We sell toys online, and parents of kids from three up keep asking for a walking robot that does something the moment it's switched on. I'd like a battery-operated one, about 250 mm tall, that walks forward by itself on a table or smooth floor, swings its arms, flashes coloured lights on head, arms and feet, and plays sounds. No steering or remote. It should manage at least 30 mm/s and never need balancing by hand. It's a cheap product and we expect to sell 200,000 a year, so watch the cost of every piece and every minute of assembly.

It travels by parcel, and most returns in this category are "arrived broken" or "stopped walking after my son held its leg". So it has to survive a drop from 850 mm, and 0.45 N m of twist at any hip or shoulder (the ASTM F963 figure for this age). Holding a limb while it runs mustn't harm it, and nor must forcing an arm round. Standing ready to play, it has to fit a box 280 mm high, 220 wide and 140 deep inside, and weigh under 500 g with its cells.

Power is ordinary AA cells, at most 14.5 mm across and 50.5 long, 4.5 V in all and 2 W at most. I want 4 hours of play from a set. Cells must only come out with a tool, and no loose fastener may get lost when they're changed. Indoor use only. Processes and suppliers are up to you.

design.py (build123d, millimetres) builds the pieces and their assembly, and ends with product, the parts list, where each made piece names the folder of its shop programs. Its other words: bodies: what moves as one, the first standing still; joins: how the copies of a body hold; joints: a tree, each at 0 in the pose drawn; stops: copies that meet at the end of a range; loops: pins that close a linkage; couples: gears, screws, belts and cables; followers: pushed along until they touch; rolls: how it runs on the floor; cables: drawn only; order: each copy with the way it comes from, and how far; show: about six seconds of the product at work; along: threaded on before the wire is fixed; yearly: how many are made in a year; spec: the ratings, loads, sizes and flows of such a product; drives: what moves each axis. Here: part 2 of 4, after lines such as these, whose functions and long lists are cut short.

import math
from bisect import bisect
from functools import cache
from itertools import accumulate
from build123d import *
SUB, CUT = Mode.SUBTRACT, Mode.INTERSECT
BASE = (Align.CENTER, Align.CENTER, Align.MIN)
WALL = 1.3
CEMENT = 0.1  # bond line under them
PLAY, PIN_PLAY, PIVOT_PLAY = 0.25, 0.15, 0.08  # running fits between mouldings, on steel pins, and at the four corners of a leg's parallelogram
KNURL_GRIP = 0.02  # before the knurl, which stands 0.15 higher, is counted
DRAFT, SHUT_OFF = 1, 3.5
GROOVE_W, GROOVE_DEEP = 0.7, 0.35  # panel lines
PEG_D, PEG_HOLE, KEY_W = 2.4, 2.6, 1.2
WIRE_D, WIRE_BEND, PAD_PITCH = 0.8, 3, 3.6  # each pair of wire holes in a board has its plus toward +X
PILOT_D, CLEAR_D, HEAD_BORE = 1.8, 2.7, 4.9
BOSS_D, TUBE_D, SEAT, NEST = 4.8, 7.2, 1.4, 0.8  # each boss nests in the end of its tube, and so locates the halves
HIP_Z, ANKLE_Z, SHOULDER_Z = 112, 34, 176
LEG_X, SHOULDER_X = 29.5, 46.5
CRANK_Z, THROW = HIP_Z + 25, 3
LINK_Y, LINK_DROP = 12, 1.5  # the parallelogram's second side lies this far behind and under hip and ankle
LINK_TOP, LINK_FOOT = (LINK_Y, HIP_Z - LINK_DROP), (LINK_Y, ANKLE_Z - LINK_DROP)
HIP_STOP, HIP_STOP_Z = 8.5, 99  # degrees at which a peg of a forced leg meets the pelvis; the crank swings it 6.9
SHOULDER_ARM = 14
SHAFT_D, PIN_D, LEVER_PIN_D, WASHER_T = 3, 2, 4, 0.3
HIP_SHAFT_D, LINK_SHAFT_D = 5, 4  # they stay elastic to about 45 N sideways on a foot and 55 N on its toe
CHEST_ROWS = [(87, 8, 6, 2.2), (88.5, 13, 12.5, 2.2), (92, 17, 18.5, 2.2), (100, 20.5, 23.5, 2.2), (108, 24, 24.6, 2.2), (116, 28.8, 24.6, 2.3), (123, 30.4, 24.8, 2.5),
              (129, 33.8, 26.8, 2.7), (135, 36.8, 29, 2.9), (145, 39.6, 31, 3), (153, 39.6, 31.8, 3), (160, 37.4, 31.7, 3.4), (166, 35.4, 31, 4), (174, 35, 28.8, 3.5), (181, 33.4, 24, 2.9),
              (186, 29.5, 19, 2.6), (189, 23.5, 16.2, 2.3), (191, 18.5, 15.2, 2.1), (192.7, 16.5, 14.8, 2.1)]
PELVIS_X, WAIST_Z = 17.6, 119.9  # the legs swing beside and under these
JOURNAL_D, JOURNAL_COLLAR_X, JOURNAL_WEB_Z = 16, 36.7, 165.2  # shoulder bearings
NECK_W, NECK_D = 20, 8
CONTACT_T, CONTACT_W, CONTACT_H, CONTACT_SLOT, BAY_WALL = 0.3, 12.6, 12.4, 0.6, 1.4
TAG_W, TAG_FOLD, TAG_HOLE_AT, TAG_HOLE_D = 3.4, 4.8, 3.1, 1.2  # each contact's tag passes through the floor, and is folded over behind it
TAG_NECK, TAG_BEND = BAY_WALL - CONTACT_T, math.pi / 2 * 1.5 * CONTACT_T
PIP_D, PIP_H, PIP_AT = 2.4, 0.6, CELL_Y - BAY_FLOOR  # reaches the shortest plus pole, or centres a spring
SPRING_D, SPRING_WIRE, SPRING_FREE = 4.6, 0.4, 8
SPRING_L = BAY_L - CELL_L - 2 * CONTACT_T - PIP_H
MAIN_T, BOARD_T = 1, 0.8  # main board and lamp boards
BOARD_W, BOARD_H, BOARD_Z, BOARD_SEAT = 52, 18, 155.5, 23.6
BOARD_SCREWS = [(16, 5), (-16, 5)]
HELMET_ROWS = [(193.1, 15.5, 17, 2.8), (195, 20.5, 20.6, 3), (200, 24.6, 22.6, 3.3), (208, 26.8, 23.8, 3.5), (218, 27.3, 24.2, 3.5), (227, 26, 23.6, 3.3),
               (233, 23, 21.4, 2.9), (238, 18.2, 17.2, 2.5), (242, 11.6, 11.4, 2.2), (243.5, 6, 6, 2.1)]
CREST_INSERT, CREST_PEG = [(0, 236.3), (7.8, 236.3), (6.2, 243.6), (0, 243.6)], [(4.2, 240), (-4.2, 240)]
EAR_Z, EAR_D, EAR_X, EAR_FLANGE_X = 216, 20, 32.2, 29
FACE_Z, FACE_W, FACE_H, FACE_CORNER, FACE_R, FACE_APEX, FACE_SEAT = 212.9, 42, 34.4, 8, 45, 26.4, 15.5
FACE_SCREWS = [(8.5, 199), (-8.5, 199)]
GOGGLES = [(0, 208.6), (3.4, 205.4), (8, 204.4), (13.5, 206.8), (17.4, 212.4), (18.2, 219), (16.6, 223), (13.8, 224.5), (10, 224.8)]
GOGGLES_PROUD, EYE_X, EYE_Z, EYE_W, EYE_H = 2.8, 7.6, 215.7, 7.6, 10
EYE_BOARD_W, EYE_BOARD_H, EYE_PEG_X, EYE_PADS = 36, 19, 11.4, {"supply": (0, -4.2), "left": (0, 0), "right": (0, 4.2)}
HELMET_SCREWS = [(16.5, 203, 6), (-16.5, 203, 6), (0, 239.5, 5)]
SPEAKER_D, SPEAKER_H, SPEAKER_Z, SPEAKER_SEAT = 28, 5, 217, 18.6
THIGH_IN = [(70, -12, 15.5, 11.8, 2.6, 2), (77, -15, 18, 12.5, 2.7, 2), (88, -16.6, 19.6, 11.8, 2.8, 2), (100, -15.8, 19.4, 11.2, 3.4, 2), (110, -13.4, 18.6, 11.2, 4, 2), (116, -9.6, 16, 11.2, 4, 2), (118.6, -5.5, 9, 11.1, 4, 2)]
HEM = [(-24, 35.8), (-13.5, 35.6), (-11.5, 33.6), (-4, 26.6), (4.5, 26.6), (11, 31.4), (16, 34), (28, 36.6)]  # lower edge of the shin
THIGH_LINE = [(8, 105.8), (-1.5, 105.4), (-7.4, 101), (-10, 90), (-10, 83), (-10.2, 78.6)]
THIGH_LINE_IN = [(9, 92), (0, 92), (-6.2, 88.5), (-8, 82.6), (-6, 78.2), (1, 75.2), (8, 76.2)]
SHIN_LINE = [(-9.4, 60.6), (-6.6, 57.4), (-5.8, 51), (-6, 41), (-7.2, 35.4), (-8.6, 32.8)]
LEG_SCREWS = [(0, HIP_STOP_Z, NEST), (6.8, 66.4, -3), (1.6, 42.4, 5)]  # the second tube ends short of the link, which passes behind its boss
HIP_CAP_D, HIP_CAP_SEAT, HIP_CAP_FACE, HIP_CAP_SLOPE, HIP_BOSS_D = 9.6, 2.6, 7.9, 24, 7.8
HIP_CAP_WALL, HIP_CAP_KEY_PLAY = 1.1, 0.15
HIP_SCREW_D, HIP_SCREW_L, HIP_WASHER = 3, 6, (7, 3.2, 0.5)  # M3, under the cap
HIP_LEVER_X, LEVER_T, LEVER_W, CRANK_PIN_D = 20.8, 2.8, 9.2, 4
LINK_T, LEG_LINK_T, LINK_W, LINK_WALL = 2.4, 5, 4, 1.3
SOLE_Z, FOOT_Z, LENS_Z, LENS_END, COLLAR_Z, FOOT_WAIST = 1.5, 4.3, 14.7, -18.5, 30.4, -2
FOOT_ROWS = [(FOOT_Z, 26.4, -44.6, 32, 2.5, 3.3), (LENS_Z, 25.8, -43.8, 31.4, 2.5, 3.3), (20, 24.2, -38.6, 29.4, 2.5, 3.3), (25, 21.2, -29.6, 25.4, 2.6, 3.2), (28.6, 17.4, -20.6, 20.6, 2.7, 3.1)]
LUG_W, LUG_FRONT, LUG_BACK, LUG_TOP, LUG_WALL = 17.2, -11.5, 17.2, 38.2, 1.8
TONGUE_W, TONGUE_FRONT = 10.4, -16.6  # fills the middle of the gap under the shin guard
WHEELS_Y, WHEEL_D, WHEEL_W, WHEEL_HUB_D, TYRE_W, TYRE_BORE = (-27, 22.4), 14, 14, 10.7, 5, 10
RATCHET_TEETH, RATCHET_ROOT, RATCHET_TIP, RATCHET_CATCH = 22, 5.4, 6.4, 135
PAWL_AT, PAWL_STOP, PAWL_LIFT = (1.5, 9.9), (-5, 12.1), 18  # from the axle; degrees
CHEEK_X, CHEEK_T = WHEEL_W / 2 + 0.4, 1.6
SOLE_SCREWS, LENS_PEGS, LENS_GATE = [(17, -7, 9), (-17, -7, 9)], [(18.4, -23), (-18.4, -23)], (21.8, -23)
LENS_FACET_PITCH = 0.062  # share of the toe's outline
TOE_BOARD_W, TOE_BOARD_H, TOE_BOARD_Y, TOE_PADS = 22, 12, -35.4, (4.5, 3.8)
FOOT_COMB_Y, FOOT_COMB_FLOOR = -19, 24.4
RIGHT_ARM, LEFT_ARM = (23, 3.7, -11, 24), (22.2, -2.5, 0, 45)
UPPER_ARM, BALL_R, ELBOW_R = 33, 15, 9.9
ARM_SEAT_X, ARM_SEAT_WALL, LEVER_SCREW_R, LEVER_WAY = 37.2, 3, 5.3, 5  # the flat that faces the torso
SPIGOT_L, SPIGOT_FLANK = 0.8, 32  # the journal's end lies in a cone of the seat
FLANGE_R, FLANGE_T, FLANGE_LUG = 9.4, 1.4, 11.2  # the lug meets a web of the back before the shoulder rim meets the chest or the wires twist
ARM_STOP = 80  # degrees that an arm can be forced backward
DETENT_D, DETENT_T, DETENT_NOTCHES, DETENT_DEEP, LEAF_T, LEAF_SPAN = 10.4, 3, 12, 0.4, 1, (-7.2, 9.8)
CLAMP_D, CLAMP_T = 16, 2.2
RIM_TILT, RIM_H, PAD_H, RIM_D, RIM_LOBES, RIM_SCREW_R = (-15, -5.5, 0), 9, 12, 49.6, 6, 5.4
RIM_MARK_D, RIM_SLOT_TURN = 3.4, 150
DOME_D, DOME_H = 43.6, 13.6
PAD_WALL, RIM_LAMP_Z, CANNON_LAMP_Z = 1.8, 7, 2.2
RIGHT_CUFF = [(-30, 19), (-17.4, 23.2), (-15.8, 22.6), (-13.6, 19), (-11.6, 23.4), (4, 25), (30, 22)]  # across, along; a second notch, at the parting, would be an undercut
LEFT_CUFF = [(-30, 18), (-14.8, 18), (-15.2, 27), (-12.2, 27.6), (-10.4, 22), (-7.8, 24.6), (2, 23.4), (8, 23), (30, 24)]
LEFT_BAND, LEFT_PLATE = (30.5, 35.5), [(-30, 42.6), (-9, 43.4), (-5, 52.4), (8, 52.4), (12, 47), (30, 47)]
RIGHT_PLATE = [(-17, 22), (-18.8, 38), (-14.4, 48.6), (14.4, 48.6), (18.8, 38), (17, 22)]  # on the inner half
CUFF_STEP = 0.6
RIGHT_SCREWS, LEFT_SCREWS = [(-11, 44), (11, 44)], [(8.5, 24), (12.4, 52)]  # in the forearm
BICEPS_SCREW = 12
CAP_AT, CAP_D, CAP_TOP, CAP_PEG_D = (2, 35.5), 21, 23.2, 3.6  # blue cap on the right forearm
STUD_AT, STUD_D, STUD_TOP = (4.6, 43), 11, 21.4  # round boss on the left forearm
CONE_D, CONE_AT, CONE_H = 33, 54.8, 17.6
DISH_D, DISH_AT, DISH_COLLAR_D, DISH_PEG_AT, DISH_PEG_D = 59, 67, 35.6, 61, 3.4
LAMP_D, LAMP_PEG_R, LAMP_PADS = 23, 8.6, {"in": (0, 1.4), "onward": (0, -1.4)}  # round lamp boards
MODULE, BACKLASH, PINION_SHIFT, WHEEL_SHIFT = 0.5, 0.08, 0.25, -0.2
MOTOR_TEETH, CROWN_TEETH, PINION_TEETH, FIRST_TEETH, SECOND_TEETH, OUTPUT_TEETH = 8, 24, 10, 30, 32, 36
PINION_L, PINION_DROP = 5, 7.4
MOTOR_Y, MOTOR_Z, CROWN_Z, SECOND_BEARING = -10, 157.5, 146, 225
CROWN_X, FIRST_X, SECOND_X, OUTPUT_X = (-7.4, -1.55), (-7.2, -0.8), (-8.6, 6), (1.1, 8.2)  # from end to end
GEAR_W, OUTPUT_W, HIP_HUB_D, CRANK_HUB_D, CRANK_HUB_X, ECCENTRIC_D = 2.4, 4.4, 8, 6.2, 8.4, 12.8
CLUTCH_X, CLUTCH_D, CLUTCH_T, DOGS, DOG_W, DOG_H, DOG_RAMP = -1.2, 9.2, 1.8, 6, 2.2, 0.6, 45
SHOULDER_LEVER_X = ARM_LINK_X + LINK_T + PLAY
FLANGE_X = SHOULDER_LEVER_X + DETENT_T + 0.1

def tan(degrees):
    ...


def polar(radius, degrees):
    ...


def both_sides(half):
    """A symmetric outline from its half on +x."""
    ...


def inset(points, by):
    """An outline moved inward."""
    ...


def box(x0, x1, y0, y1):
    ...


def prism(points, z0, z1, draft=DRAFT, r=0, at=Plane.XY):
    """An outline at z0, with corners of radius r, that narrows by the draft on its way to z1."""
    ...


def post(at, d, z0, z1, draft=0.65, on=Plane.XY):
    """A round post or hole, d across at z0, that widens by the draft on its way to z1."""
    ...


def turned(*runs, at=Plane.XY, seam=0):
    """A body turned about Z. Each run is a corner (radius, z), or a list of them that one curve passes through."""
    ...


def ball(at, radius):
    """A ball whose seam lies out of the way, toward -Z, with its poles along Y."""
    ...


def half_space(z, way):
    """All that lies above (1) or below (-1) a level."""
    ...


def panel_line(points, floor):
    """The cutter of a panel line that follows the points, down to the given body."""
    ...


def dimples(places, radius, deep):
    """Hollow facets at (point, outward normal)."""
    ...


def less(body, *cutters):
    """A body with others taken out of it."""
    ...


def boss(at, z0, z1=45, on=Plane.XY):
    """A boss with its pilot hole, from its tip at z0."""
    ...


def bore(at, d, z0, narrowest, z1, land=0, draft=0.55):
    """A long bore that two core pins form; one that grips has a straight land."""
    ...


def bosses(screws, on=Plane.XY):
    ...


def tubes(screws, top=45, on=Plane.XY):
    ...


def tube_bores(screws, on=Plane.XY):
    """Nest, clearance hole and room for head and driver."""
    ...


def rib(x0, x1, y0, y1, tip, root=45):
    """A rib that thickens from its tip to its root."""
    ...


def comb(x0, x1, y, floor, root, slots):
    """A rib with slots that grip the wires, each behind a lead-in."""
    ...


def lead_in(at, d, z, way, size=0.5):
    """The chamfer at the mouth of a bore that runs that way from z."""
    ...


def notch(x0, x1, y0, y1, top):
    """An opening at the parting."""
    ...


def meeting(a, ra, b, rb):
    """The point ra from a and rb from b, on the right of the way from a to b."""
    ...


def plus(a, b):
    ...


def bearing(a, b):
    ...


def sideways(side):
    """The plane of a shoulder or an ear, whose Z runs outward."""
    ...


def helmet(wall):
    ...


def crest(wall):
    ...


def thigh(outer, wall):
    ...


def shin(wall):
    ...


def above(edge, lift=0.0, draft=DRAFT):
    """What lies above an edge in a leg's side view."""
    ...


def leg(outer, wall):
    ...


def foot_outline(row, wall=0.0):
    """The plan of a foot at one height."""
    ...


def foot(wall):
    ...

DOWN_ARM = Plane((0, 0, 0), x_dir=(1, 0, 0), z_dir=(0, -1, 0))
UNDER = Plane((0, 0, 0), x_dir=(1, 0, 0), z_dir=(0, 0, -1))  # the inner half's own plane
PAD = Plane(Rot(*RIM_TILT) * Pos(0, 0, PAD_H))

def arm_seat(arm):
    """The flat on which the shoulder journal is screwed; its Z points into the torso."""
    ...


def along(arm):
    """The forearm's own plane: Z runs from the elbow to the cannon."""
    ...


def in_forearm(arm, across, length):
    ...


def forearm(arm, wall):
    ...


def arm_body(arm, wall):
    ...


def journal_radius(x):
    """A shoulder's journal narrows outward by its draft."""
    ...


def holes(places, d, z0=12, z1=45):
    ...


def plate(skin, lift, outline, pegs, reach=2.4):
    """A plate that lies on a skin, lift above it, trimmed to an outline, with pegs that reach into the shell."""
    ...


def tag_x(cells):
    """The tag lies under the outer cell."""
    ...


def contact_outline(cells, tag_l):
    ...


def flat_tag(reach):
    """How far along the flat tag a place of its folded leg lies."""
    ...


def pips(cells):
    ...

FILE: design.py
def contact(cells, folded=True):
    """A plate for one or two cells, as fitted or as stamped. Only an end contact has a hole for a wire."""
    x, t = tag_x(cells), CONTACT_T
    with BuildPart() as part:
        with BuildSketch() as blank:
            Polygon(*contact_outline(cells, TAG_NECK if folded else flat_tag(TAG_FOLD)), align=None)
            fillet([corner for corner in blank.vertices() if corner.Y > -0.5 or not folded], 0.4)
            if cells == 1 and not folded:
                with Locations((x, -flat_tag(TAG_HOLE_AT))):
                    Circle(TAG_HOLE_D / 2, mode=SUB)
        extrude(amount=t)
        if folded:
            revolve(part.faces().sort_by(Axis.Y)[0], Axis((0, -TAG_NECK, 2 * t), (-1, 0, 0)), 90)
            with BuildSketch(Plane.XZ.offset(BAY_WALL)) as leg:
                Polygon(*box(x - TAG_W / 2, x + TAG_W / 2, 2 * t, TAG_FOLD), align=None)
                fillet(leg.vertices().group_by(Axis.Y)[-1], 0.4)
                if cells == 1:
                    with Locations((x, TAG_HOLE_AT)):
                        Circle(TAG_HOLE_D / 2, mode=SUB)
            extrude(amount=t)
        for at in pips(cells):
            add(Solid.make_cone(PIP_D / 2 + PIP_H, PIP_D / 2, PIP_H, Plane((*at, t))))
            add(Solid.make_cone(PIP_D / 2 + PIP_H, PIP_D / 2, PIP_H, Plane((*at, 0))), mode=SUB)
    return part.part


def make_bridge_contact():
    return contact(2)


def make_end_contact():
    return contact(1)


def sleeve(d, wall, length):
    with BuildPart() as part:
        Cylinder(d / 2, length, align=BASE)
        Cylinder(d / 2 - wall, length, align=BASE, mode=SUB)
    return part.part


def make_contact_spring():
    return sleeve(SPRING_D, SPRING_WIRE, SPRING_L)


def board(width, height, places, d, corner=1.5, thick=BOARD_T):
    with BuildPart() as part:
        with BuildSketch():
            RectangleRounded(width, height, corner)
            if places:
                with Locations(*places):
                    Circle(d / 2, mode=SUB)
        extrude(amount=thick)
    return part.part


def poles(at):
    """The plus and the minus hole of a pair."""
    return [(at[0] + way * PAD_PITCH / 2, at[1]) for way in (1, -1)]


def socket_pins(kind):
    """The pins of a socket or plug, from the first."""
    count, (pitch, *_, off) = kind
    return [(pitch * ((count - 1) / 2 - k), off) for k in range(count)]


def make_main_board():
    return board(BOARD_W, BOARD_H, BOARD_SCREWS, CLEAR_D, thick=MAIN_T)


# ---------------------------------------------------------------- Head

FACE = box(-FACE_W / 2, FACE_W / 2, FACE_Z - FACE_H / 2, FACE_Z + FACE_H / 2)
FACE_CENTRE = Vector(0, FACE_Z, FACE_APEX - FACE_R)
GOGGLES_OUTLINE = GOGGLES + [(-x, y) for x, y in GOGGLES[:0:-1]]
NECK_Z = CHEST_ROWS[-1][0] - WALL - 0.35  # top of the flange under the torso's deck


def face_pocket(wall):
    return prism(inset(FACE, -0.12 - wall), FACE_SEAT - wall, 40, -1, r=FACE_CORNER + wall)


def neck():
    half = NECK_W / 2
    return [prism(box(-half, half, NECK_Z - 1.3, HELMET_ROWS[0][0] + 1), 0, NECK_D, 3), prism(box(-half - 2, half + 2, NECK_Z - 1.3, NECK_Z), 0, NECK_D - 1, 0.6)]


def helmet_notches():
    half = NECK_W / 2 - WALL
    return [notch(-half, half, NECK_Z - 3, HELMET_ROWS[0][0] + 4, NECK_D - WALL)] + [post((EAR_Z, 0), EAR_D + 0.3, EAR_FLANGE_X, 40, 0, sideways(side)) for side in (1, -1)]


def helmet_half(inside):
    stops = [rib(side * (EAR_FLANGE_X - 3), side * x, EAR_Z - KEY_W / 2, EAR_Z + KEY_W / 2, EAR_D / 2 + tip)
             for side in (1, -1) for x, tip in ((EAR_FLANGE_X - 0.15, -1.6), (EAR_X, 0.25))]  # behind the ear lenses, and into their keyways
    with BuildPart() as part:
        add(helmet(0))
        add(neck())
        add(less(helmet(WALL), inside + stops), mode=SUB)
        add(helmet_notches(), mode=SUB)
    return part.part


def make_helmet_front():
    with BuildPart() as part:
        add(helmet_half([face_pocket(WALL)] + bosses(HELMET_SCREWS)))
        add(face_pocket(0), mode=SUB)
        add([post((x, EYE_Z), PEG_D - 0.4, FACE_SEAT + 2.4, FACE_SEAT - 0.5, 1) for x in (EYE_PEG_X, -EYE_PEG_X)])
        add(holes(FACE_SCREWS, CLEAR_D) + holes(CREST_PEG, PEG_HOLE), mode=SUB)
        add(prism(box(-3.5, 3.5, EYE_Z - 6.4, EYE_Z + 6.4), FACE_SEAT - 3, FACE_SEAT + 1, -3, r=1.5), mode=SUB)  # for the wires
    return part.part


def make_helmet_back():
    r = SPEAKER_D / 2
    ring = turned((r + 0.15, SPEAKER_SEAT - 2), (r + 1.2, SPEAKER_SEAT - 2), (r + 1.4, 30), (r - 1.4, 30), (r - 1.2, SPEAKER_SEAT), (r + 0.1, SPEAKER_SEAT)).moved(Pos(0, SPEAKER_Z))
    grille = [(0, SPEAKER_Z)] + [plus((0, SPEAKER_Z), polar(radius, 360 * k / count)) for radius, count in ((3.6, 6), (7, 12), (10.4, 18)) for k in range(count)]
    with BuildPart() as part:
        add(helmet_half([ring] + tubes(HELMET_SCREWS)))
        add(tubes(HELMET_SCREWS, 1))
        add(tube_bores(HELMET_SCREWS) + holes(grille, 2, SPEAKER_SEAT), mode=SUB)
    return part.part


def goggle_prism(out, z0, z1, draft=DRAFT):
    """The goggles' outline, moved out, as a drafted body."""
    with BuildPart() as part:
        for z, by in ((z0, -out), (z1, -out + (z1 - z0) * tan(draft))):
            points = inset(GOGGLES_OUTLINE, by)[:len(GOGGLES)]
            with BuildSketch(Plane.XY.offset(z)):
                with BuildLine():
                    lobe = Spline(*points)
                    mirror(lobe, Plane.YZ)
                    Line(points[-1], (-points[-1][0], points[-1][1]))
                make_face()
        loft(ruled=True)
    return part.part.solid()


def face_body(wall):
    with BuildPart() as part:
        add(prism(inset(FACE, wall), FACE_SEAT - bool(wall), 30, 1, r=FACE_CORNER - wall))
        add(ball(FACE_CENTRE, FACE_R - wall), mode=CUT)
    return part.part


def make_face_plate():
    with BuildPart() as part:
        add(face_body(0))
        add(less(face_body(1.3), [boss(at, FACE_SEAT) for at in FACE_SCREWS]), mode=SUB)
        add(goggle_prism(0.1, FACE_SEAT + 1.5, 32, 0.6), mode=SUB)
    return part.part


def goggle_body(wall):
    with BuildPart() as part:
        add(goggle_prism(-wall, FACE_SEAT + 1.5, 32))
        add(ball(FACE_CENTRE, FACE_R + GOGGLES_PROUD - wall), mode=CUT)
    return part.part


def goggle_foot(wall=0.0):
    """All that lies behind the lens's flange."""
    return ball(FACE_CENTRE, FACE_R - 1.3 - CEMENT - 1.1 + wall)


def make_goggle_lens():
    radius, pitch, places = FACE_R + GOGGLES_PROUD, 2.6, []
    with BuildSketch() as field:
        Polygon(*inset(GOGGLES_OUTLINE, 1.4), align=None)
    for row in range(-4, 5):
        for column in range(-7, 8):
            x, y = pitch * (column + row % 2 / 2), EYE_Z + row * pitch * 0.87
            if field.face().is_inside((x, y)) and (abs(abs(x) - EYE_X) > EYE_W / 2 + 1 or abs(y - EYE_Z) > EYE_H / 2 + 1):
                way = Vector(x, y - FACE_Z, math.sqrt(radius**2 - x * x - (y - FACE_Z) ** 2)) / radius
                places.append((FACE_CENTRE + way * radius, way))
    with BuildPart() as flange:  # two lips behind the face plate
        add(prism(box(-12, 12, GOGGLES[2][1] - 1.4, GOGGLES[-1][1] + 1.8), FACE_SEAT, 30, 1, r=3))
        add(ball(FACE_CENTRE, FACE_R - 1.3 - CEMENT), mode=CUT)
    with BuildPart() as frames:  # a sunk frame round each eye
        with BuildSketch(Plane.XY.offset(FACE_APEX - 2)):
            with Locations((EYE_X, EYE_Z), (-EYE_X, EYE_Z)):
                RectangleRounded(EYE_W, EYE_H, 2)
                RectangleRounded(EYE_W - 1.4, EYE_H - 1.4, 1.3, mode=SUB)
        extrude(amount=8)
        add(ball(FACE_CENTRE, radius - 0.3), mode=SUB)
    with BuildPart() as part:
        add(goggle_body(0))
        add(flange.part)
        add(goggle_foot(), mode=SUB)
        add(goggle_body(1.4), mode=SUB)
        add(dimples(places, 2.4, 0.28) + frames.solids(), mode=SUB)
    return part.part


def rings(surface, rows):
    """Places for facets in rings (share of the curve, count) round a turned curve in the XZ plane."""
    places = []
    for k, (share, count) in enumerate(rows):
        point, way = surface @ share, surface % share
        normal = Vector(way.Z, 0, -way.X)
        places += [(point.rotate(Axis.Z, turn), normal.rotate(Axis.Z, turn)) for turn in (360 * (i + 0.5 * (k % 2) + 0.5) / count for i in range(count))]
    return places


def arc(*points):
    return Edge.make_three_point_arc(*[(r, 0, z) for r, z in points])


def keyways(radius):
    """Two notches in a lens's flange, by which the shells keep it from turning."""
    return [prism(box(-KEY_W / 2 - 0.1, KEY_W / 2 + 0.1, way * radius, way * (radius + 3)), -1, 1.3, 0) for way in (1, -1)]


def make_ear_lens():
    r, rim = EAR_D / 2, EAR_X + 0.5 - EAR_FLANGE_X
    crown = [(r - 0.1, rim), (r / 2, rim + 0.9), (1, rim + 1.2)]
    with BuildPart() as part:
        add(turned((r - 1.3, 0), (r + 1.1, 0), (r + 1.1, 1.1), (r, 1.1), crown, (0, rim + 1.2), (0, rim - 0.2), [(3, rim - 0.2), (6, rim - 0.55), (r - 1.4, rim - 1.1)]))
        add(less(post((0, 0), 5.2, -2, rim + 0.2), post((0, 0), 3 + CEMENT, -2, rim + 0.2, 0)))  # socket for the lamp
        add(keyways(r + 0.05) + dimples(rings(arc(*crown), [(0.17, 18), (0.43, 12), (0.7, 6)]), 3, 0.25), mode=SUB)
    return part.part


def make_crest_insert():
    return plate(crest, CEMENT, prism(both_sides(CREST_INSERT), 10, 30, r=2), CREST_PEG)


def make_eye_board():
    return board(EYE_BOARD_W, EYE_BOARD_H, [(EYE_PEG_X, 0), (-EYE_PEG_X, 0)], PEG_D - 0.2, 4)


# ---------------------------------------------------------------- Legs and feet. A leg's X runs backward


def flipped(shape):
    """The piece for the other side."""
    with BuildPart() as part:
        add(shape)
        mirror(about=Plane.XY, mode=Mode.REPLACE)
    return part.part


def leg_half(outer, inside):
    ankle = less(post((0, ANKLE_Z), 6, LUG_W / 2 + PLAY, 30), post((0, ANKLE_Z), SHAFT_D, 16, 0, 0.55))
    with BuildPart() as part:
        add(leg(outer, 0))
        add(above(HEM), mode=CUT)
        add(half_space(0, -1), mode=SUB)
        add(less(leg(outer, WALL), inside + [ankle]), mode=SUB)
        add(panel_line(THIGH_LINE if outer else THIGH_LINE_IN, thigh(outer, GROOVE_DEEP)), mode=SUB)
        add(panel_line(SHIN_LINE, shin(GROOVE_DEEP)), mode=SUB)
        add(bore((0, HIP_Z), HIP_SHAFT_D + PIVOT_PLAY, -1, HIP_CAP_SEAT - 0.6 if outer else 10, 20), mode=SUB)
        add(lead_in((0, HIP_Z), HIP_SHAFT_D + PIVOT_PLAY, *((0, 1, 0.3) if outer else (THIGH_IN[4][3] + 0.05, -1))), mode=SUB)
    return part.part


def hip_well(wall):
    return post((0, HIP_Z), HIP_CAP_D + 0.2 + 2 * wall, HIP_CAP_SEAT - wall, 20, 1)


def cap_key(play):
    """Stands on the well's floor, and sets the slope of the cap."""
    return prism(box(-KEY_W / 2 - play, KEY_W / 2 + play, -HIP_CAP_D / 2 - 0.6, -HIP_WASHER[0] / 2 - 0.4 + 4 * play), -0.5, 1 + play, 3)


@cache
def outer_leg():
    with BuildPart() as part:
        add(leg_half(True, bosses(LEG_SCREWS) + [post((0, HIP_Z), HIP_CAP_D + 2.4, -0.5, 20, 1)]))
        add([boss((x, y), meet - NEST, 1) for x, y, meet in LEG_SCREWS if meet < NEST])
        add(less(hip_well(0), cap_key(0).moved(Pos(0, HIP_Z, HIP_CAP_SEAT))), mode=SUB)
        add(prism(box(-1, 1, HIP_Z + HIP_CAP_D / 2 - 1, HIP_Z + HIP_CAP_D / 2 + 0.5), HIP_CAP_SEAT, 10, -0.6), mode=SUB)  # room for the cap's gate mark
    return part.part


def lever_gap():
    """The opening at the top of the thigh, for the hip lever and the wires."""
    return prism(box(-5.2, 5.6, HIP_Z + HIP_BOSS_D / 2 + 0.2, 125), -1, 20, -0.6)


@cache
def inner_leg():
    (y, z), travel = LINK_TOP, LINK_Y * tan(HIP_STOP) + 0.2
    guides = [rib(y + way * (LINK_W / 2 + 0.6), y + way * (LINK_W / 2 + 1.7), z - 13, z - 9, 0.5) for way in (1, -1)]  # keep the link's eye behind its window
    with BuildPart() as part:
        add(leg_half(False, tubes(LEG_SCREWS) + guides + [post((0, HIP_Z), HIP_BOSS_D, 0.1, 20)]))
        add(tubes([screw for screw in LEG_SCREWS if screw[2] > 0], 1))
        add(post((0, HIP_STOP_Z), TUBE_D + 0.2, LEG_X - PELVIS_X + WALL + 0.2, 10.4))  # the stop peg
        add(tube_bores(LEG_SCREWS) + [lever_gap()], mode=SUB)
        r = LINK_SHAFT_D / 2
        add(prism(box(y - r - 0.6, y + r + 0.4, z - r - travel, z + r + travel), 0, 20, -0.6, r=r + 0.3), mode=SUB)  # the link shaft passes here
    return part.part


def make_left_outer_leg():
    return outer_leg()


def make_left_inner_leg():
    return flipped(inner_leg())


def make_right_outer_leg():
    return flipped(outer_leg())


def make_right_inner_leg():
    return inner_leg()


def hip_cap_body(wall):
    face = Plane((0, 0, HIP_CAP_FACE - HIP_CAP_SEAT - wall * 1.1), z_dir=(0, tan(HIP_CAP_SLOPE), 1))
    return post((0, 0), HIP_CAP_D - 2 * wall, -0.1 * bool(wall), 12, -1).split(face, Keep.BOTTOM)


def make_hip_cap():
    with BuildPart() as part:  # hides the hip screw, and turns with the leg
        add(hip_cap_body(0))
        chamfer(part.faces().sort_by(Axis.Z)[-1].edges(), 0.4)
        add([hip_cap_body(HIP_CAP_WALL), cap_key(HIP_CAP_KEY_PLAY)], mode=SUB)
    return part.part


def make_hip_lever():
    low, pin = HIP_STOP_Z - HIP_Z, CRANK_Z - HIP_Z
    parting, hub = LEG_X - HIP_LEVER_X - LEVER_T / 2, HIP_BOSS_D + 2.6
    with BuildPart() as part:  # it lies over two bosses of the leg, and its hub fills the inner half
        with BuildSketch():
            with Locations((0, low)):
                Circle(5.6)
            Circle(hub / 2 + 0.4)
            Polygon(*box(-LEVER_W / 2, LEVER_W / 2, low, pin + THROW), align=None)
            with Locations((0, pin + THROW)):
                Circle(LEVER_W / 2)
            with Locations((0, pin)):
                SlotCenterToCenter(2 * THROW + 0.6, CRANK_PIN_D + PLAY, rotation=90, mode=SUB)
            with Locations((0, low)):
                SlotCenterToCenter(0.3, TUBE_D + 2 * (parting + NEST + LEVER_T / 2) * tan(0.65) + 0.14, rotation=90, mode=SUB)
        extrude(amount=LEVER_T / 2, both=True)
        add([post((0, 0), hub, LEVER_T / 2, parting - 0.1, -0.65), post((0, 0), hub, -LEVER_T / 2, -LEVER_T / 2 - 0.55, 0)])
        add(post((0, 0), HIP_BOSS_D + 0.14, parting, -3), mode=SUB)
    return part.part


def make_leg_link():
    length, half, flange = HIP_Z - ANKLE_Z, LUG_W / 2 - LUG_WALL - 0.4, LEG_LINK_T / 2
    eye, hub, gap = LINK_SHAFT_D + 2 * LINK_WALL, SHAFT_D + 2 * LINK_WALL, LINK_W / 2 - LINK_WALL
    with BuildPart() as part:  # a straight bar of H section
        with BuildSketch():
            Polygon(*box(-LINK_W / 2, LINK_W / 2, -length, 0), align=None)
            Circle(eye / 2)
            with Locations((0, -length)):
                Circle(hub / 2 + 0.1)
        extrude(amount=flange, both=True)
        add([prism(box(-gap, gap, hub / 2 - length, -eye / 2), way * (flange + 0.1), way * 0.7, 1, r=0.5) for way in (1, -1)], mode=SUB)
        add([post((0, -length), hub + 0.1, way * flange, way * half, -0.6) for way in (1, -1)])  # its long hub keeps it square
        add([bore((0, 0), LINK_SHAFT_D + PIVOT_PLAY, -10, 0, 10), bore((0, -length), SHAFT_D + PIVOT_PLAY, -10, 0, 10)], mode=SUB)
        add([lead_in((0, 0), LINK_SHAFT_D + PIVOT_PLAY, way * flange, -way, 0.45) for way in (1, -1)], mode=SUB)
    return part.part


LINK_PIN = [(0, -LUG_W), (SHAFT_D / 2 - 0.4, -LUG_W), (SHAFT_D / 2, 0.5 - LUG_W), (SHAFT_D / 2, 0), (2, 0), (2, 0.7), (1.7, 1), (0, 1)]


def make_link_pin():
    """Knurled under its head."""
    with BuildPart() as part:
        add(turned(*LINK_PIN))
    return part.part


UNDER_FOOT = Plane((0, 0, FOOT_Z), x_dir=(-1, 0, 0), z_dir=(0, 0, -1))


def toe_gap():
    return prism(box(-40, 40, -60, LENS_END), FOOT_Z - 1, LENS_Z + 0.1, 3)


def lug(wall):
    outline = both_sides([(TONGUE_W / 2, TONGUE_FRONT), (TONGUE_W / 2, LUG_FRONT), (LUG_W / 2, LUG_FRONT), (LUG_W / 2, LUG_BACK)])
    return prism(inset(outline, wall), COLLAR_Z - WALL - bool(wall), LUG_TOP + bool(wall), -0.6 if wall else 0.6, r=1)


def across(y, z, d, x0=-40, x1=40):
    """A hole along x."""
    return post((y, z), d, x0, x1, 0, Plane.YZ)


def lug_holes(x0=-40, x1=40):
    """The ankle pin turns in one, and the link pin is pressed into the other."""
    return [across(0, ANKLE_Z, SHAFT_D + PIVOT_PLAY, x0, x1), across(*LINK_FOOT, SHAFT_D - KNURL_GRIP, x0, x1)]


def make_foot():
    x = TOE_PADS[0]
    grip = comb(x - 2.2, x + 2.2, FOOT_COMB_Y, FOOT_COMB_FLOOR, 45, [x])  # for the lamp's wires
    guards = [rib(-1.5, 1.5, axle + PAWL_STOP[0] - 0.6, axle + PAWL_STOP[0] + 0.6, WHEEL_D / 2 + PAWL_STOP[1]) for axle in WHEELS_Y]  # upside down, the pawls can't fall over
    with BuildPart() as part:
        add(foot(0))
        add(lug(0))
        add(less(foot(WALL), bosses(SOLE_SCREWS, Plane.XY.offset(FOOT_Z)) + [grip] + guards), mode=SUB)
        add(lug(LUG_WALL), mode=SUB)
        add([toe_gap()] + lug_holes(), mode=SUB)
    return part.part


def sole_pins():
    """Places of the axles and the pawls' pins."""
    return [at for y in WHEELS_Y for at in ((y, WHEEL_D / 2), plus((y, WHEEL_D / 2), PAWL_AT))]


def make_sole():
    floor = FOOT_Z - WALL
    with BuildPart() as part:
        add(Solid.make_loft([foot_outline((z, *FOOT_ROWS[0][1:]), by) for z, by in ((SOLE_Z, 0.9), (FOOT_Z, 0.5))]))
        add(Solid.make_loft([foot_outline((z, *FOOT_ROWS[0][1:]), by) for z, by in ((SOLE_Z - 0.5, 2.2), (floor, 2.4))]), mode=SUB)
        add(tubes(SOLE_SCREWS, 0.5, UNDER_FOOT))
        for side in (1, -1):
            add([prism(box(side * CHEEK_X, side * (CHEEK_X + CHEEK_T), y - 3.4, y + 4.4), FOOT_Z, WHEEL_D / 2 + PAWL_AT[1] + 2.6, 0.5) for y in WHEELS_Y])
            half, front = TOE_BOARD_W / 2, TOE_BOARD_Y - BOARD_T - 0.05
            slot = [(half - 1.2, front - 1), (half + 1.3, front - 1), (half + 1.3, TOE_BOARD_Y + 1.1), (half - 1.2, TOE_BOARD_Y + 1.1),
                    (half - 1.2, TOE_BOARD_Y), (half + 0.1, TOE_BOARD_Y), (half + 0.1, front), (half - 1.2, front)]
            add(prism([(side * x, y) for x, y in slot], FOOT_Z, FOOT_Z + 6, 0.5))  # holds the lamp board
        add([post(at, PEG_D, FOOT_Z + 2.6, FOOT_Z - 0.5, 1) for at in LENS_PEGS])
        add([prism(box(-CHEEK_X + 0.05, CHEEK_X - 0.05, y - 7, y + 7), FOOT_Z, 0, -2) for y in WHEELS_Y], mode=SUB)
        add(post(LENS_GATE, 2.4, FOOT_Z - 0.6, FOOT_Z + 1, 3), mode=SUB)  # room for the lens's gate mark
        add(tube_bores(SOLE_SCREWS, UNDER_FOOT) + [across(y, z, PIN_D - KNURL_GRIP) for y, z in sole_pins()], mode=SUB)
    return part.part


def toe_band(wall):
    rows = [(FOOT_Z - bool(wall), *FOOT_ROWS[0][1:]), (LENS_Z + bool(wall), *FOOT_ROWS[1][1:])]
    return Solid.make_loft([foot_outline(rows[0], wall - 0.2), foot_outline(rows[1], wall - 0.2 - 1.1 * bool(wall))])

def make_toe_lens():
    edge = foot_outline(((FOOT_Z + LENS_Z) / 2, *FOOT_ROWS[0][1:]), 0.2).edges().sort_by(Axis.Y)[0]
    flutes = []
    for k in range(-5, 6):
        point, way = edge @ (0.5 + k * LENS_FACET_PITCH), edge % (0.5 + k * LENS_FACET_PITCH)
        out = Vector(-way.Y, way.X) * math.copysign(1, Vector(-way.Y, way.X).dot(point - Vector(0, FOOT_WAIST, point.Z)))
        leaning = Plane(point, x_dir=out.cross(Vector(0, 0, 1)), z_dir=Vector(0, 0, 1) - out * tan(3.6))
        flutes.append(prism(both_sides([(2.1, -0.4), (2.7, 0.2), (2.7, 3)]), -4.2, 7, -0.8, at=leaning))  # a sunk facet between two ribs
    tabs = [prism(box(x - math.copysign(2.6, x), math.copysign(30, x), y - 2.6, y + 2.6), FOOT_Z, FOOT_Z + 1.4, 2) for x, y in LENS_PEGS]
    with BuildPart() as part:
        add(toe_band(0))
        add(prism(box(-40, 40, -60, LENS_END - 0.2), FOOT_Z - 1, LENS_Z + 1, 3), mode=CUT)
        add(less(toe_band(2.6), tabs), mode=SUB)
        add(flutes + holes(LENS_PEGS, PEG_HOLE + 0.1, 0), mode=SUB)
    return part.part


def make_toe_board():
    return board(TOE_BOARD_W, TOE_BOARD_H, [], 0, 0.6)


def make_ratchet_wheel():
    pitch, half, r = 360 / RATCHET_TEETH, WHEEL_W / 2, WHEEL_HUB_D / 2
    with BuildPart() as part:
        teeth = [polar(radius, RATCHET_CATCH + pitch * k + turn) for k in range(RATCHET_TEETH) for radius, turn in ((RATCHET_ROOT, 0), (RATCHET_TIP, 0), (RATCHET_TIP, 2))]
        add(prism(teeth, half - TYRE_W, TYRE_W - half, 0.6))
        add([post((0, 0), 2 * r, way * (half - TYRE_W), way * half, -0.55) for way in (1, -1)])  # the tyres are stretched over these
        chamfer(part.edges().group_by(Axis.Z)[0] + part.edges().group_by(Axis.Z)[-1], 0.3)
        add([turned((2.3, way), (r - 1.5, way), (r - 1.3, way * (half + 1)), (2.1, way * (half + 1))) for way in (1, -1)], mode=SUB)
        add(bore((0, 0), PIN_D + PIN_PLAY, -half, half - TYRE_W, half), mode=SUB)
    return part.part


def make_tyre():
    return sleeve(WHEEL_D, (WHEEL_D - TYRE_BORE) / 2, TYRE_W)


WHEEL_PIN = [(0, -18), (0.7, -18), (PIN_D / 2, -17.6), (PIN_D / 2, 0), (1.7, 0), (1.7, 0.7), (1.4, 1), (0, 1)]


def make_wheel_pin():
    """Axle of a wheel or pawl, knurled under its head."""
    with BuildPart() as part:
        add(turned(*WHEEL_PIN))
    return part.part


def make_pawl():
    """The weight of its head drops it into the ratchet."""
    nose = [polar(RATCHET_ROOT + 0.12, RATCHET_CATCH - 0.6), polar(7.4, RATCHET_CATCH - 0.6), (-7.2, 6.8), (-6.8, 9.6), (0.4, 11.4), (1.4, 8.2), (-3.1, 6.5), polar(RATCHET_ROOT + 0.3, RATCHET_CATCH - 4)]
    with BuildPart() as part:
        with BuildSketch():
            Polygon(*[(y - PAWL_AT[0], z - PAWL_AT[1]) for y, z in nose], align=None)
        extrude(amount=1.5, both=True)
        add([post((0, 0), 4.4, 1.5, way * (CHEEK_X - 0.2), -0.6) for way in (1, -1)])
        add(bore((0, 0), PIN_D + PIN_PLAY, -CHEEK_X, 1.5, CHEEK_X), mode=SUB)
    return part.part


# ---------------------------------------------------------------- Arms

LEVER_DROP = math.degrees(math.asin(SHOULDER_ARM / (SHOULDER_Z - CRANK_Z)))  # at mid swing the lever stands square to its link
JOURNAL_TURN = 90 + LEVER_DROP  # its screws and its lug lie across the lever
LEVER_PIN = plus((0, SHOULDER_Z), polar(SHOULDER_ARM, 180 + LEVER_DROP))


def arm_screws(arm):
    return [(0, -BICEPS_SCREW, NEST)] + [(*in_forearm(arm, *at), 6) for at in (RIGHT_SCREWS if arm == RIGHT_ARM else LEFT_SCREWS)]


def armour(arm, outline, ways=(1, -1)):
    """A raised plate on the forearm's outer (1) and inner (-1) half."""
    points = [in_forearm(arm, *at) for at in outline]
    with BuildPart() as field:
        add([prism(points, 0, 30 * way, 2) for way in ways])
    with BuildPart() as part:
        add(forearm(arm, -CUFF_STEP))
        add(field.part, mode=CUT)
    return part.part


def cuff(arm, edge, start):
    """A plate round the forearm, from a straight start to a stepped edge."""
    return armour(arm, edge + [(edge[-1][0], start), (edge[0][0], start)])


def cannon_mouth(arm):
    """The opening at the end of a forearm; the right one has a groove for the flange of its lens."""
    if arm == LEFT_ARM:
        return turned((0, DISH_PEG_AT + 2.5), (DISH_COLLAR_D / 2 + 0.04, DISH_PEG_AT + 2.5), (DISH_COLLAR_D / 2 + 0.08, DISH_AT - 0.4), (0, DISH_AT + 2), at=along(arm))
    r = CONE_D / 2
    mouth = turned((0, CONE_AT - 3), (r - 1.5, CONE_AT - 3), (r - 1.5, CONE_AT - 0.3), (r + 1.3, CONE_AT - 0.1), (r + 1.3, CONE_AT + 1.3), (r + 0.15, CONE_AT + 1.45), (r + 0.15, 64), (0, 64), at=along(arm))
    return less(mouth, [prism(box(-KEY_W / 2, KEY_W / 2, way * (r + 0.2), way * (r + 2)), CONE_AT - 1, CONE_AT + 1.6, 0, at=along(arm)) for way in (1, -1)])


def mouth_ring(arm):
    """The thicker end of a forearm, in which the mouth is cut."""
    start = CONE_AT - 1.8 if arm == RIGHT_ARM else DISH_PEG_AT + 4
    return turned((14, start + 0.4), (25, start - 0.8), (25, 75), (14, 75), at=along(arm), seam=45)


def journal_seat(arm):
    """The cone that centres the journal, and holes for its screws and the wires. The holes lie along the mould's pull, and just take the slanted screws."""
    seat_plane, r = arm_seat(arm), journal_radius(ARM_SEAT_X) + 0.03
    cone = turned((0, -SPIGOT_L), (r - SPIGOT_L * tan(SPIGOT_FLANK), -SPIGOT_L), (r + tan(SPIGOT_FLANK), 1), (0, 1), at=seat_plane)
    middles = [seat_plane.from_local_coords((*polar(way * LEVER_SCREW_R, -JOURNAL_TURN), -(ARM_SEAT_WALL + SPIGOT_L) / 2)) for way in (1, -1, 0)]
    return [cone] + [post((at.X, at.Y), d, at.Z - 2.6, at.Z + 2.6, 0) for at, d in zip(middles, (3.15, 3.15, 3.8))]


def rim_holes():
    """Two screw holes and the wires' way through the shoulder's pad. They lie along the mould's pull, and are wide enough for the slanted screws."""
    middles = [PAD.from_local_coords((x, 0, -PAD_WALL / 2)) for x in (RIM_SCREW_R, -RIM_SCREW_R, 0)]
    return [post((at.X, at.Y), d, at.Z - 2, at.Z + 2, 0) for at, d in zip(middles, (3, 3, 3.8))]


@cache
def arm_skin(arm):
    with BuildPart() as part:
        add(arm_body(arm, 0))
        add(cuff(arm, RIGHT_CUFF if arm == RIGHT_ARM else LEFT_CUFF, 5))
        if arm == LEFT_ARM:
            start, end = LEFT_BAND
            add(turned((17, start - 0.6), (20, start), (20.6, end), (17, end + 0.6), at=along(arm)))
            add(cuff(arm, LEFT_PLATE, end - 1))
        else:
            add(armour(arm, RIGHT_PLATE, [-1]))
        add(turned((13.6, 10.3), (15, 9.9), (15, 11.1), (13.6, 10.7), at=DOWN_ARM), mode=SUB)  # line round the shoulder
        add(less(turned((0, -7), [(0.9, -6.8), (3, -3.6), (3.5, 0), (3, 3.6), (0.9, 6.8)], (0, 7), at=Plane(Rot(0, 0, -20) * Pos(2.4 - BALL_R, 0) * Location(DOWN_ARM))),
                 Solid.make_sphere(BALL_R - 1)))  # oval boss on its front
    return part.part


def arm_half(arm, way, inside):
    """The outer (1) or inner (-1) half."""
    on = Plane.XY if way > 0 else UNDER
    inside = inside + [prism(box(side * 8.3, side * 9.45, -17.5, -9), way * 0.4, way * 20, -0.6) for side in (1, -1)]  # carry the biceps' wall on into the shoulder
    if arm == LEFT_ARM:
        x, y = in_forearm(arm, 0, DISH_PEG_AT)
        inside = inside + [post((x, y * way), DISH_PEG_D, DISH_COLLAR_D / 2 - 2.2, 30, 1, on)]  # holds the dish
    with BuildPart() as part:
        add(arm_skin(arm))
        add(half_space(0, -way), mode=SUB)
        add(less(arm_body(arm, WALL), inside + [mouth_ring(arm)]), mode=SUB)
        add(cannon_mouth(arm), mode=SUB)
    return part.part


CAP_PLACE = Pos(in_forearm(RIGHT_ARM, *CAP_AT))


@cache
def outer_arm(arm):
    with BuildPart() as part:
        add(arm_half(arm, 1, bosses(arm_screws(arm))))
        if arm == RIGHT_ARM:
            add(post((0, 0), CAP_PEG_D + 0.3, 12, 30, 0).moved(CAP_PLACE), mode=SUB)
        add(rim_holes(), mode=SUB)
    return part.part


@cache
def inner_arm(arm):
    screws = [(x, -y, meet) for x, y, meet in arm_screws(arm)]
    with BuildPart() as part:
        add(arm_half(arm, -1, tubes(screws, on=UNDER)))
        add(tubes(screws, 1, UNDER))
        if arm == LEFT_ARM:
            x, y = in_forearm(arm, *STUD_AT)
            r, top = STUD_D / 2, STUD_TOP
            stud = turned((0, 14), (r + 0.4, 14), (r, top - 0.6), (r - 1.2, top - 0.3), (r - 1.6, top - 1), (r - 2.2, top - 0.3), (0, top), at=UNDER.shift_origin((x, y, 0)))
            add(less(stud, forearm(arm, WALL / 2)))
        add(tube_bores(screws, UNDER) + journal_seat(arm), mode=SUB)
    return part.part


def make_left_outer_arm():
    return outer_arm(LEFT_ARM)


def make_left_inner_arm():
    return inner_arm(LEFT_ARM)


def make_right_outer_arm():
    return flipped(outer_arm(RIGHT_ARM))


def make_right_inner_arm():
    return flipped(inner_arm(RIGHT_ARM))


def make_forearm_cap():
    r, place = CAP_D / 2, CAP_PLACE * Pos(0, 0, CAP_TOP)
    with BuildPart() as part:
        add(turned((0, -12), (r + 0.6, -12), [(r + 0.1, -3.8), (r - 1.3, -0.8), (r - 4.4, 0.6)], (r - 5, 0.2), (r - 5.4, 0.8), (1, 1.2), (0, 1.2)).moved(place))
        add(forearm(RIGHT_ARM, -CEMENT), mode=SUB)
        add(turned((0, -13), (r - 1.2, -13), [(r - 1.5, -3.2), (r - 2.8, -1.7), (r - 5, -1.1)], (0, -0.5)).moved(place), mode=SUB)
        add(less(post((0, 0), CAP_PEG_D, -6.6, 0), post((0, 0), 1.4, -7, -0.6, -0.6)).moved(place))
        mirror(about=Plane.XY, mode=Mode.REPLACE)
    return part.part


def lamp_posts(seat_z, root, way):
    """Two posts with pegs that carry a round lamp board."""
    return [turned((0, seat_z + way * 2.2), (0.95, seat_z + way * 2.2), (1, seat_z), (1.6, seat_z), (1.75, root), (0, root)).moved(Pos(0, y)) for y in (LAMP_PEG_R, -LAMP_PEG_R)]


def make_shoulder_rim():
    r, edge, bore = RIM_D / 2, RIM_H - PAD_H, DOME_D / 2 + CEMENT
    with BuildPart() as part:  # its floor lies on the shoulder's pad, at z = 0
        add(turned((0, 0), (15.1, 0), (15.3, edge + 1.3), (16.4, edge + 1.3), (16.6, 0), (r - 2.2, 0), (r - 1.4, edge), [(r, edge), (r - 0.5, edge + 4), (r - 1.8, edge + 7.6)],
                   (bore + 0.1, edge + 7.6), (bore, WALL), (0, WALL)))
        for k in range(RIM_LOBES):  # the dips between the lobes
            side = Plane((0, 0, 0), x_dir=(0, 0, 1), z_dir=(*polar(1, 360 * (k + 0.5) / RIM_LOBES), 0))
            add(prism([(edge + 4.8, -4), (edge + 4.8, 4), (edge + 8, 9), (edge + 14, 9), (edge + 14, -9), (edge + 8, -9)], 18, 30, 0, r=3, at=side), mode=SUB)
        marks = [Plane((*polar(r - 0.68, turn), edge + 4.6), z_dir=(*polar(0.965, turn), 0.26)) for turn in range(0, 360, 360 // RIM_LOBES)]
        add([Solid.make_torus(RIM_MARK_D / 2, 0.6, mark.offset(0.33)) for mark in marks], mode=SUB)  # a ring on each lobe
        add([prism(box(17, 18.1, -2.4, 2.4), WALL + 0.1, -0.1, r=0.5).rotate(Axis.Z, way * RIM_SLOT_TURN) for way in (1, -1)], mode=SUB)
        add([boss((x, 0), RIM_LAMP_Z - 0.6, 1) for x in (RIM_SCREW_R, -RIM_SCREW_R)] + lamp_posts(RIM_LAMP_Z, 1, 1))
        add(holes([(RIM_SCREW_R, 0), (-RIM_SCREW_R, 0)], PILOT_D, -1, RIM_LAMP_Z) + holes([(0, 0)], 3.2, -1, RIM_LAMP_Z), mode=SUB)
        add(prism(box(bore - 0.6, bore + 0.5, -1.4, 1.4), WALL - 0.2, 6, -0.6), mode=SUB)  # room for the dome's gate mark
    return part.part


def make_shoulder_reflector():
    r, top = DOME_D / 2 - 2.2, RIM_LAMP_Z - WALL - 0.1
    face = [(r - 0.05, 1.3), (r - 3.8, 4), (LAMP_D / 2 + 0.2, top)]
    with BuildPart() as part:  # the silvery honeycomb under the dome; the lamp board keeps it down
        add(turned((r - 1.3, 0), (r, 0), face, (LAMP_PEG_R + 2, top), (LAMP_PEG_R + 2, top - 1.3), [(LAMP_D / 2, top - 1.4), (r - 4.4, 2.7), (r - 1.4, 0.4)]))
        add(dimples(rings(arc(*face), [(0.27, 24), (0.72, 20)]), 5, 0.33), mode=SUB)
    return part.part


def make_shoulder_dome():
    r = DOME_D / 2
    crown = [(r - 0.05, 1.6), (r - 4.4, 8), (9, DOME_H - 1.4)]
    with BuildPart() as part:
        add(turned((r - 1.5, 0), (r, 0), crown, (8.4, DOME_H - 0.7), (6.6, DOME_H - 0.6), (6.2, DOME_H - 1), (5.6, DOME_H - 0.2), (0, DOME_H), (0, DOME_H - 1.6),
                   [(8.4, DOME_H - 2.7), (r - 5.4, 6.95), (r - 1.55, 1.2)]))
        meridian = arc(*crown)
        for row in ((0.28, 18), (0.58, 18), (0.85, 12)):
            add(dimples(rings(meridian, [row]), 11, 0.45), mode=SUB)
        start, way = meridian @ 0.05, meridian % 0.05
        with BuildSketch(Plane(start + Vector(way.Z, 0, -way.X) * 0.25, z_dir=way)):
            Circle(0.55)
        seam = sweep(path=meridian.trim(0.05, 0.99), mode=Mode.PRIVATE)
        with PolarLocations(0, RIM_LOBES):  # a seam runs to each lobe of the rim
            add(seam, mode=SUB)
    return part.part


def make_cone_lens():
    r = CONE_D / 2
    crown = [(r - 0.1, 3.6), (r - 5, 11.2), (3.6, CONE_H - 0.3)]
    inside = turned((0, -1), (r - 1.5, -1), [(r - 1.6, 3.2), (r - 6.1, 10.1), (3.2, CONE_H - 1.8)], (0, CONE_H - 1.5))
    with BuildPart() as part:
        add(turned((0, 0), (r + 0.8, 0), (r + 0.8, 1.2), (r, 1.2), crown, (3, CONE_H - 0.5), (2.5, CONE_H - 0.1), (0, CONE_H)))
        add(less(inside, lamp_posts(CANNON_LAMP_Z, 20, -1)), mode=SUB)
        add(keyways(r + 0.05), mode=SUB)
        add(dimples(rings(arc(*crown), [(0.17, 20), (0.39, 18), (0.6, 15), (0.8, 11)]), 7, 0.35), mode=SUB)
    return part.part


def dish_holes():
    """Holes in the dish's collar for the pegs of the arm's halves."""
    return [post((0, DISH_PEG_AT - DISH_AT), DISH_PEG_D + PLAY, way * (DISH_COLLAR_D / 2 - 3), way * 60, 0, Plane.XZ) for way in (1, -1)]


def dish_inside():
    r = DISH_D / 2
    return turned((0, -12), (r - 1.4, -12), [(r - 1.6, 1.1), (25.5, 3.4), (22, 5.8)], (16, 8.6), [(15, 8.9), (9, 10.6), (0, 11.6)])


def make_dish_lens():
    r, c, low = DISH_D / 2, DISH_COLLAR_D / 2, DISH_PEG_AT - DISH_AT - 3.6
    band, middle, crown = [(r - 0.1, 1.6), (26.5, 4.6), (23, 7)], [(22.2, 7.6), (16.6, 10)], [(15.8, 10.4), (10, 12.1), (4.4, 12.9)]
    collar = turned((c - 1.3, low), (c - 0.1, low), (c + 0.1, 12), (c - 1.5, 12))
    with BuildPart() as part:
        add(turned((0, 0), (r, 0), band, (22.6, 6.8), *middle, (16.2, 9.7), crown, (4, 13.2), (0, 13.2)))
        add(less(dish_inside(), [collar] + lamp_posts(CANNON_LAMP_Z, 20, -1)), mode=SUB)
        add(less(collar, half_space(1, 1)))
        add(dimples(rings(Edge.make_line(*[(x, 0, z) for x, z in middle]), [(0.5, 20)]), 10, 0.33), mode=SUB)
        add(dimples(rings(arc(*band), [(0.5, 20)]), 12, 0.58) + dimples(rings(arc(*crown), [(0.17, 22), (0.5, 16), (0.82, 11)]), 4, 0.3) + dish_holes(), mode=SUB)
    return part.part


def make_lamp_board():
    with BuildPart() as part:
        with BuildSketch():
            Circle(LAMP_D / 2)
            with Locations((0, LAMP_PEG_R), (0, -LAMP_PEG_R)):
                Circle((PEG_D - 0.2) / 2, mode=SUB)
        extrude(amount=BOARD_T)
    return part.part


def detent_wedge(tip):
    """A notch of the hub or a nose of the lever, with its tip on +Y."""
    return [(0, tip), (0.9, tip + 0.9), (-0.9, tip + 0.9)]


def make_shoulder_journal():
    low, top, end = (x - SHOULDER_LEVER_X for x in (FLANGE_X, FLANGE_X + FLANGE_T, ARM_SEAT_X + SPIGOT_L))
    r, screws, half = journal_radius(ARM_SEAT_X), [(LEVER_SCREW_R, 0), (-LEVER_SCREW_R, 0)], BOSS_D / 2 - 0.2
    lug_end = 270 - JOURNAL_TURN - ARM_STOP  # the web's edge lies straight under the axis
    bosses_in_wall = [prism(box(way * (LEVER_SCREW_R - half), way * JOURNAL_D, -half, half), end + 0.2, 0, -0.6, r=half - 0.1) for way in (1, -1)]
    with BuildPart() as part:
        with BuildSketch():
            Circle(DETENT_D / 2)
            with PolarLocations(0, DETENT_NOTCHES):
                Polygon(*detent_wedge(DETENT_D / 2 - DETENT_DEEP), align=None, mode=SUB)
        extrude(amount=low)
        with BuildSketch(Plane.XY.offset(low)):
            Circle(FLANGE_LUG)
            Polygon((0, 0), *(polar(2 * FLANGE_LUG, turn) for turn in (-lug_end, 0, lug_end)), align=None, mode=CUT)
            Circle(FLANGE_R)
        extrude(amount=FLANGE_T)
        add(turned((0, top), (journal_radius(FLANGE_X + FLANGE_T), top), (r, end - SPIGOT_L), (r - SPIGOT_L * tan(SPIGOT_FLANK), end), (0, end)))
        add(less(post((0, 0), 2 * r - 2.8, end + 0.1, top, -0.5), bosses_in_wall), mode=SUB)
        add([post(at, PILOT_D + 0.05, end, top + 3, -0.55) for at in screws] + holes([(0, 0)], LEVER_WAY, -1, top + 0.01), mode=SUB)
    return part.part


def make_shoulder_lever():
    (back, front), r = LEAF_SPAN, DETENT_D / 2 + PLAY / 2
    edge = r + LEAF_T + 0.03
    with BuildPart() as part:  # a frame that runs on the journal's hub; its long sides are the detent's leaves
        with BuildSketch() as frame:
            Polygon((back - 1.8, -edge), (front + 1.4, -edge), (SHOULDER_ARM + 1.4, -2.8), (SHOULDER_ARM + 1.4, 2.8), (front + 1.4, edge), (back - 1.8, edge), align=None)
            fillet(frame.vertices().filter_by_position(Axis.X, back - 2, front + 2), 2.4)
            with Locations((SHOULDER_ARM, 0)):
                Circle(3.2)
            Circle(r, mode=SUB)
            with Locations(*[((back + front) / 2, way * (r - 0.67)) for way in (1, -1)]):
                SlotOverall(front - back, 1.4, mode=SUB)
            with PolarLocations(0, 2):
                Polygon(*detent_wedge(DETENT_D / 2 - DETENT_DEEP - 0.04), align=None)
        extrude(amount=DETENT_T)
        add(turned((0, 0), (LEVER_PIN_D / 2, 0), (LEVER_PIN_D / 2, 0.6 - LINK_T - PLAY), (LEVER_PIN_D / 2 - 0.7, -LINK_T - PLAY), (0, -LINK_T - PLAY)).moved(Pos(SHOULDER_ARM, 0)))
        add(post((SHOULDER_ARM, 0), 1.5, -1.2, DETENT_T + 1), mode=SUB)
    return part.part


def make_clamp_plate():
    """Spreads the pull of the journal's screws over the arm's seat."""
    with BuildPart() as part:
        add(post((0, 0), CLAMP_D, 0, CLAMP_T, -1))
        add(holes([(LEVER_SCREW_R, 0), (-LEVER_SCREW_R, 0)], CLEAR_D, 0, CLAMP_T) + holes([(0, 0)], 3.2, 0, CLAMP_T), mode=SUB)
    return part.part


# ---------------------------------------------------------------- Gearbox. X runs backward, Z along the axes

CRANK_AT, CROWN_AT = (0, CRANK_Z), (MOTOR_Y, CROWN_Z)


def centres(teeth):
    return MODULE * (teeth + PINION_TEETH) / 2 + 0.05


SECOND_AT = plus(CRANK_AT, polar(centres(OUTPUT_TEETH), SECOND_BEARING))
FIRST_AT = meeting(CROWN_AT, centres(FIRST_TEETH), SECOND_AT, centres(SECOND_TEETH))
IDLERS = [(CROWN_AT, CROWN_X, PLAY), (FIRST_AT, FIRST_X, PLAY), (SECOND_AT, SECOND_X, WASHER_T)]  # place, ends, and the room beyond each end
ECCENTRIC = polar(THROW, LEVER_DROP)
ARM_LINK_L = math.dist(plus(CRANK_AT, ECCENTRIC), LEVER_PIN)


def toothed(count, shift, z0, z1):
    """Involute teeth of 20 degrees; the first lies on X."""
    pitch = MODULE * count / 2
    base, tip, root = pitch * math.cos(math.radians(20)), pitch + MODULE * (1 + shift), pitch - MODULE * (1.25 - shift)

    def half(radius):
        pressure = math.acos(min(base / radius, 1))
        return math.degrees((MODULE * (math.pi / 2 + 2 * shift * tan(20)) - BACKLASH) / (2 * pitch) + tan(20) - math.radians(20) - math.tan(pressure) + pressure)

    low = max(base, root)
    radii, edges = (low, (low + tip) / 2, tip), []
    for k in range(count):
        turn = 360 * k / count
        up, down = [polar(r, turn - half(r)) for r in radii], [polar(r, turn + half(r)) for r in radii[::-1]]
        gap = [down[-1]] + [polar(root, turn + half(low)), polar(root, turn + 360 / count - half(low))] * (root < low) + [polar(low, turn + 360 / count - half(low))]
        edges += [Edge.make_three_point_arc(*up), Edge.make_line(up[-1], down[0]), Edge.make_three_point_arc(*down)] + [Edge.make_line(a, b) for a, b in zip(gap, gap[1:])]
    return Solid.extrude(Face(Wire(edges)).moved(Pos(0, 0, z0)), (0, 0, z1 - z0))


def meshed(turn, at, teeth, pinion_at):
    """How a pinion must stand to mesh with a wheel that stands at turn."""
    line = bearing(at, pinion_at)
    return line + 180 + ((line - turn) * teeth / 360 + 0.5) * 360 / PINION_TEETH


SECOND_TURN = meshed(0, CRANK_AT, OUTPUT_TEETH, SECOND_AT)
FIRST_TURN = meshed(SECOND_TURN, SECOND_AT, SECOND_TEETH, FIRST_AT)
CROWN_TURN = meshed(FIRST_TURN, FIRST_AT, FIRST_TEETH, CROWN_AT)
MOTOR_TURN = 180 - ((90 - CROWN_TURN) * CROWN_TEETH / 360 + 0.5) * 360 / MOTOR_TEETH


def make_motor_pinion():
    with BuildPart() as part:
        add(toothed(MOTOR_TEETH, 0.3, 0, PINION_L - 1))
        add(post((0, 0), 5.4, PINION_L - 1, PINION_L, 0))  # a collar keeps it from splitting
        add(post((0, 0), PIN_D - KNURL_GRIP, 0, PINION_L, 0), mode=SUB)
    return part.part


def make_crown_gear():
    (start, tips), r = CROWN_X, MODULE * CROWN_TEETH / 2
    face = tips - 2.3 * MODULE
    with BuildPart() as part:
        add(toothed(PINION_TEETH, PINION_SHIFT, start, face - 1.3))
        add(post((0, 0), 2 * r + 1.2, face - 1.3, face, 0))
        with BuildSketch(Plane.YZ.offset(r - 0.6)):
            Polygon((-0.48, face), (0.48, face), (0.11, tips), (-0.11, tips), align=None)
        tooth = extrude(amount=1.15, mode=Mode.PRIVATE)
        with PolarLocations(0, CROWN_TEETH):
            add(tooth)
        add(post((0, 0), 4, face, tips, 0))
        add(post((0, 0), PIN_D + 0.1, -20, 20, 0), mode=SUB)
    return part.part


def make_compound_gear():
    (start, end), r = FIRST_X, MODULE * FIRST_TEETH / 2
    with BuildPart() as part:
        add(toothed(FIRST_TEETH, WHEEL_SHIFT, start, start + GEAR_W))
        add(turned((3.4, start + 1.4), (r - 2.2, start + 1.4), (r - 2, start + 3), (3.2, start + 3)), mode=SUB)  # web
        add(toothed(PINION_TEETH, PINION_SHIFT, start + GEAR_W, end))
        add(post((0, 0), PIN_D + 0.1, -20, 20, 0), mode=SUB)
    return part.part


def dogs(play):
    """The clutch's ramped ribs, or with play the grooves that they lie in."""
    half, high = DOG_W / 2 + play / 4, DOG_H + play
    top = half - high / tan(DOG_RAMP)
    ramp = [(-half, CLUTCH_X), (half, CLUTCH_X), (top, CLUTCH_X + high), (-top, CLUTCH_X + high)]
    dog = prism(ramp, 2.8 - play, CLUTCH_D / 2 - 0.1 + 2 * play, 0, at=Plane.YZ)
    return [dog.rotate(Axis.Z, 360 * (k + 0.5) / DOGS) for k in range(DOGS)]
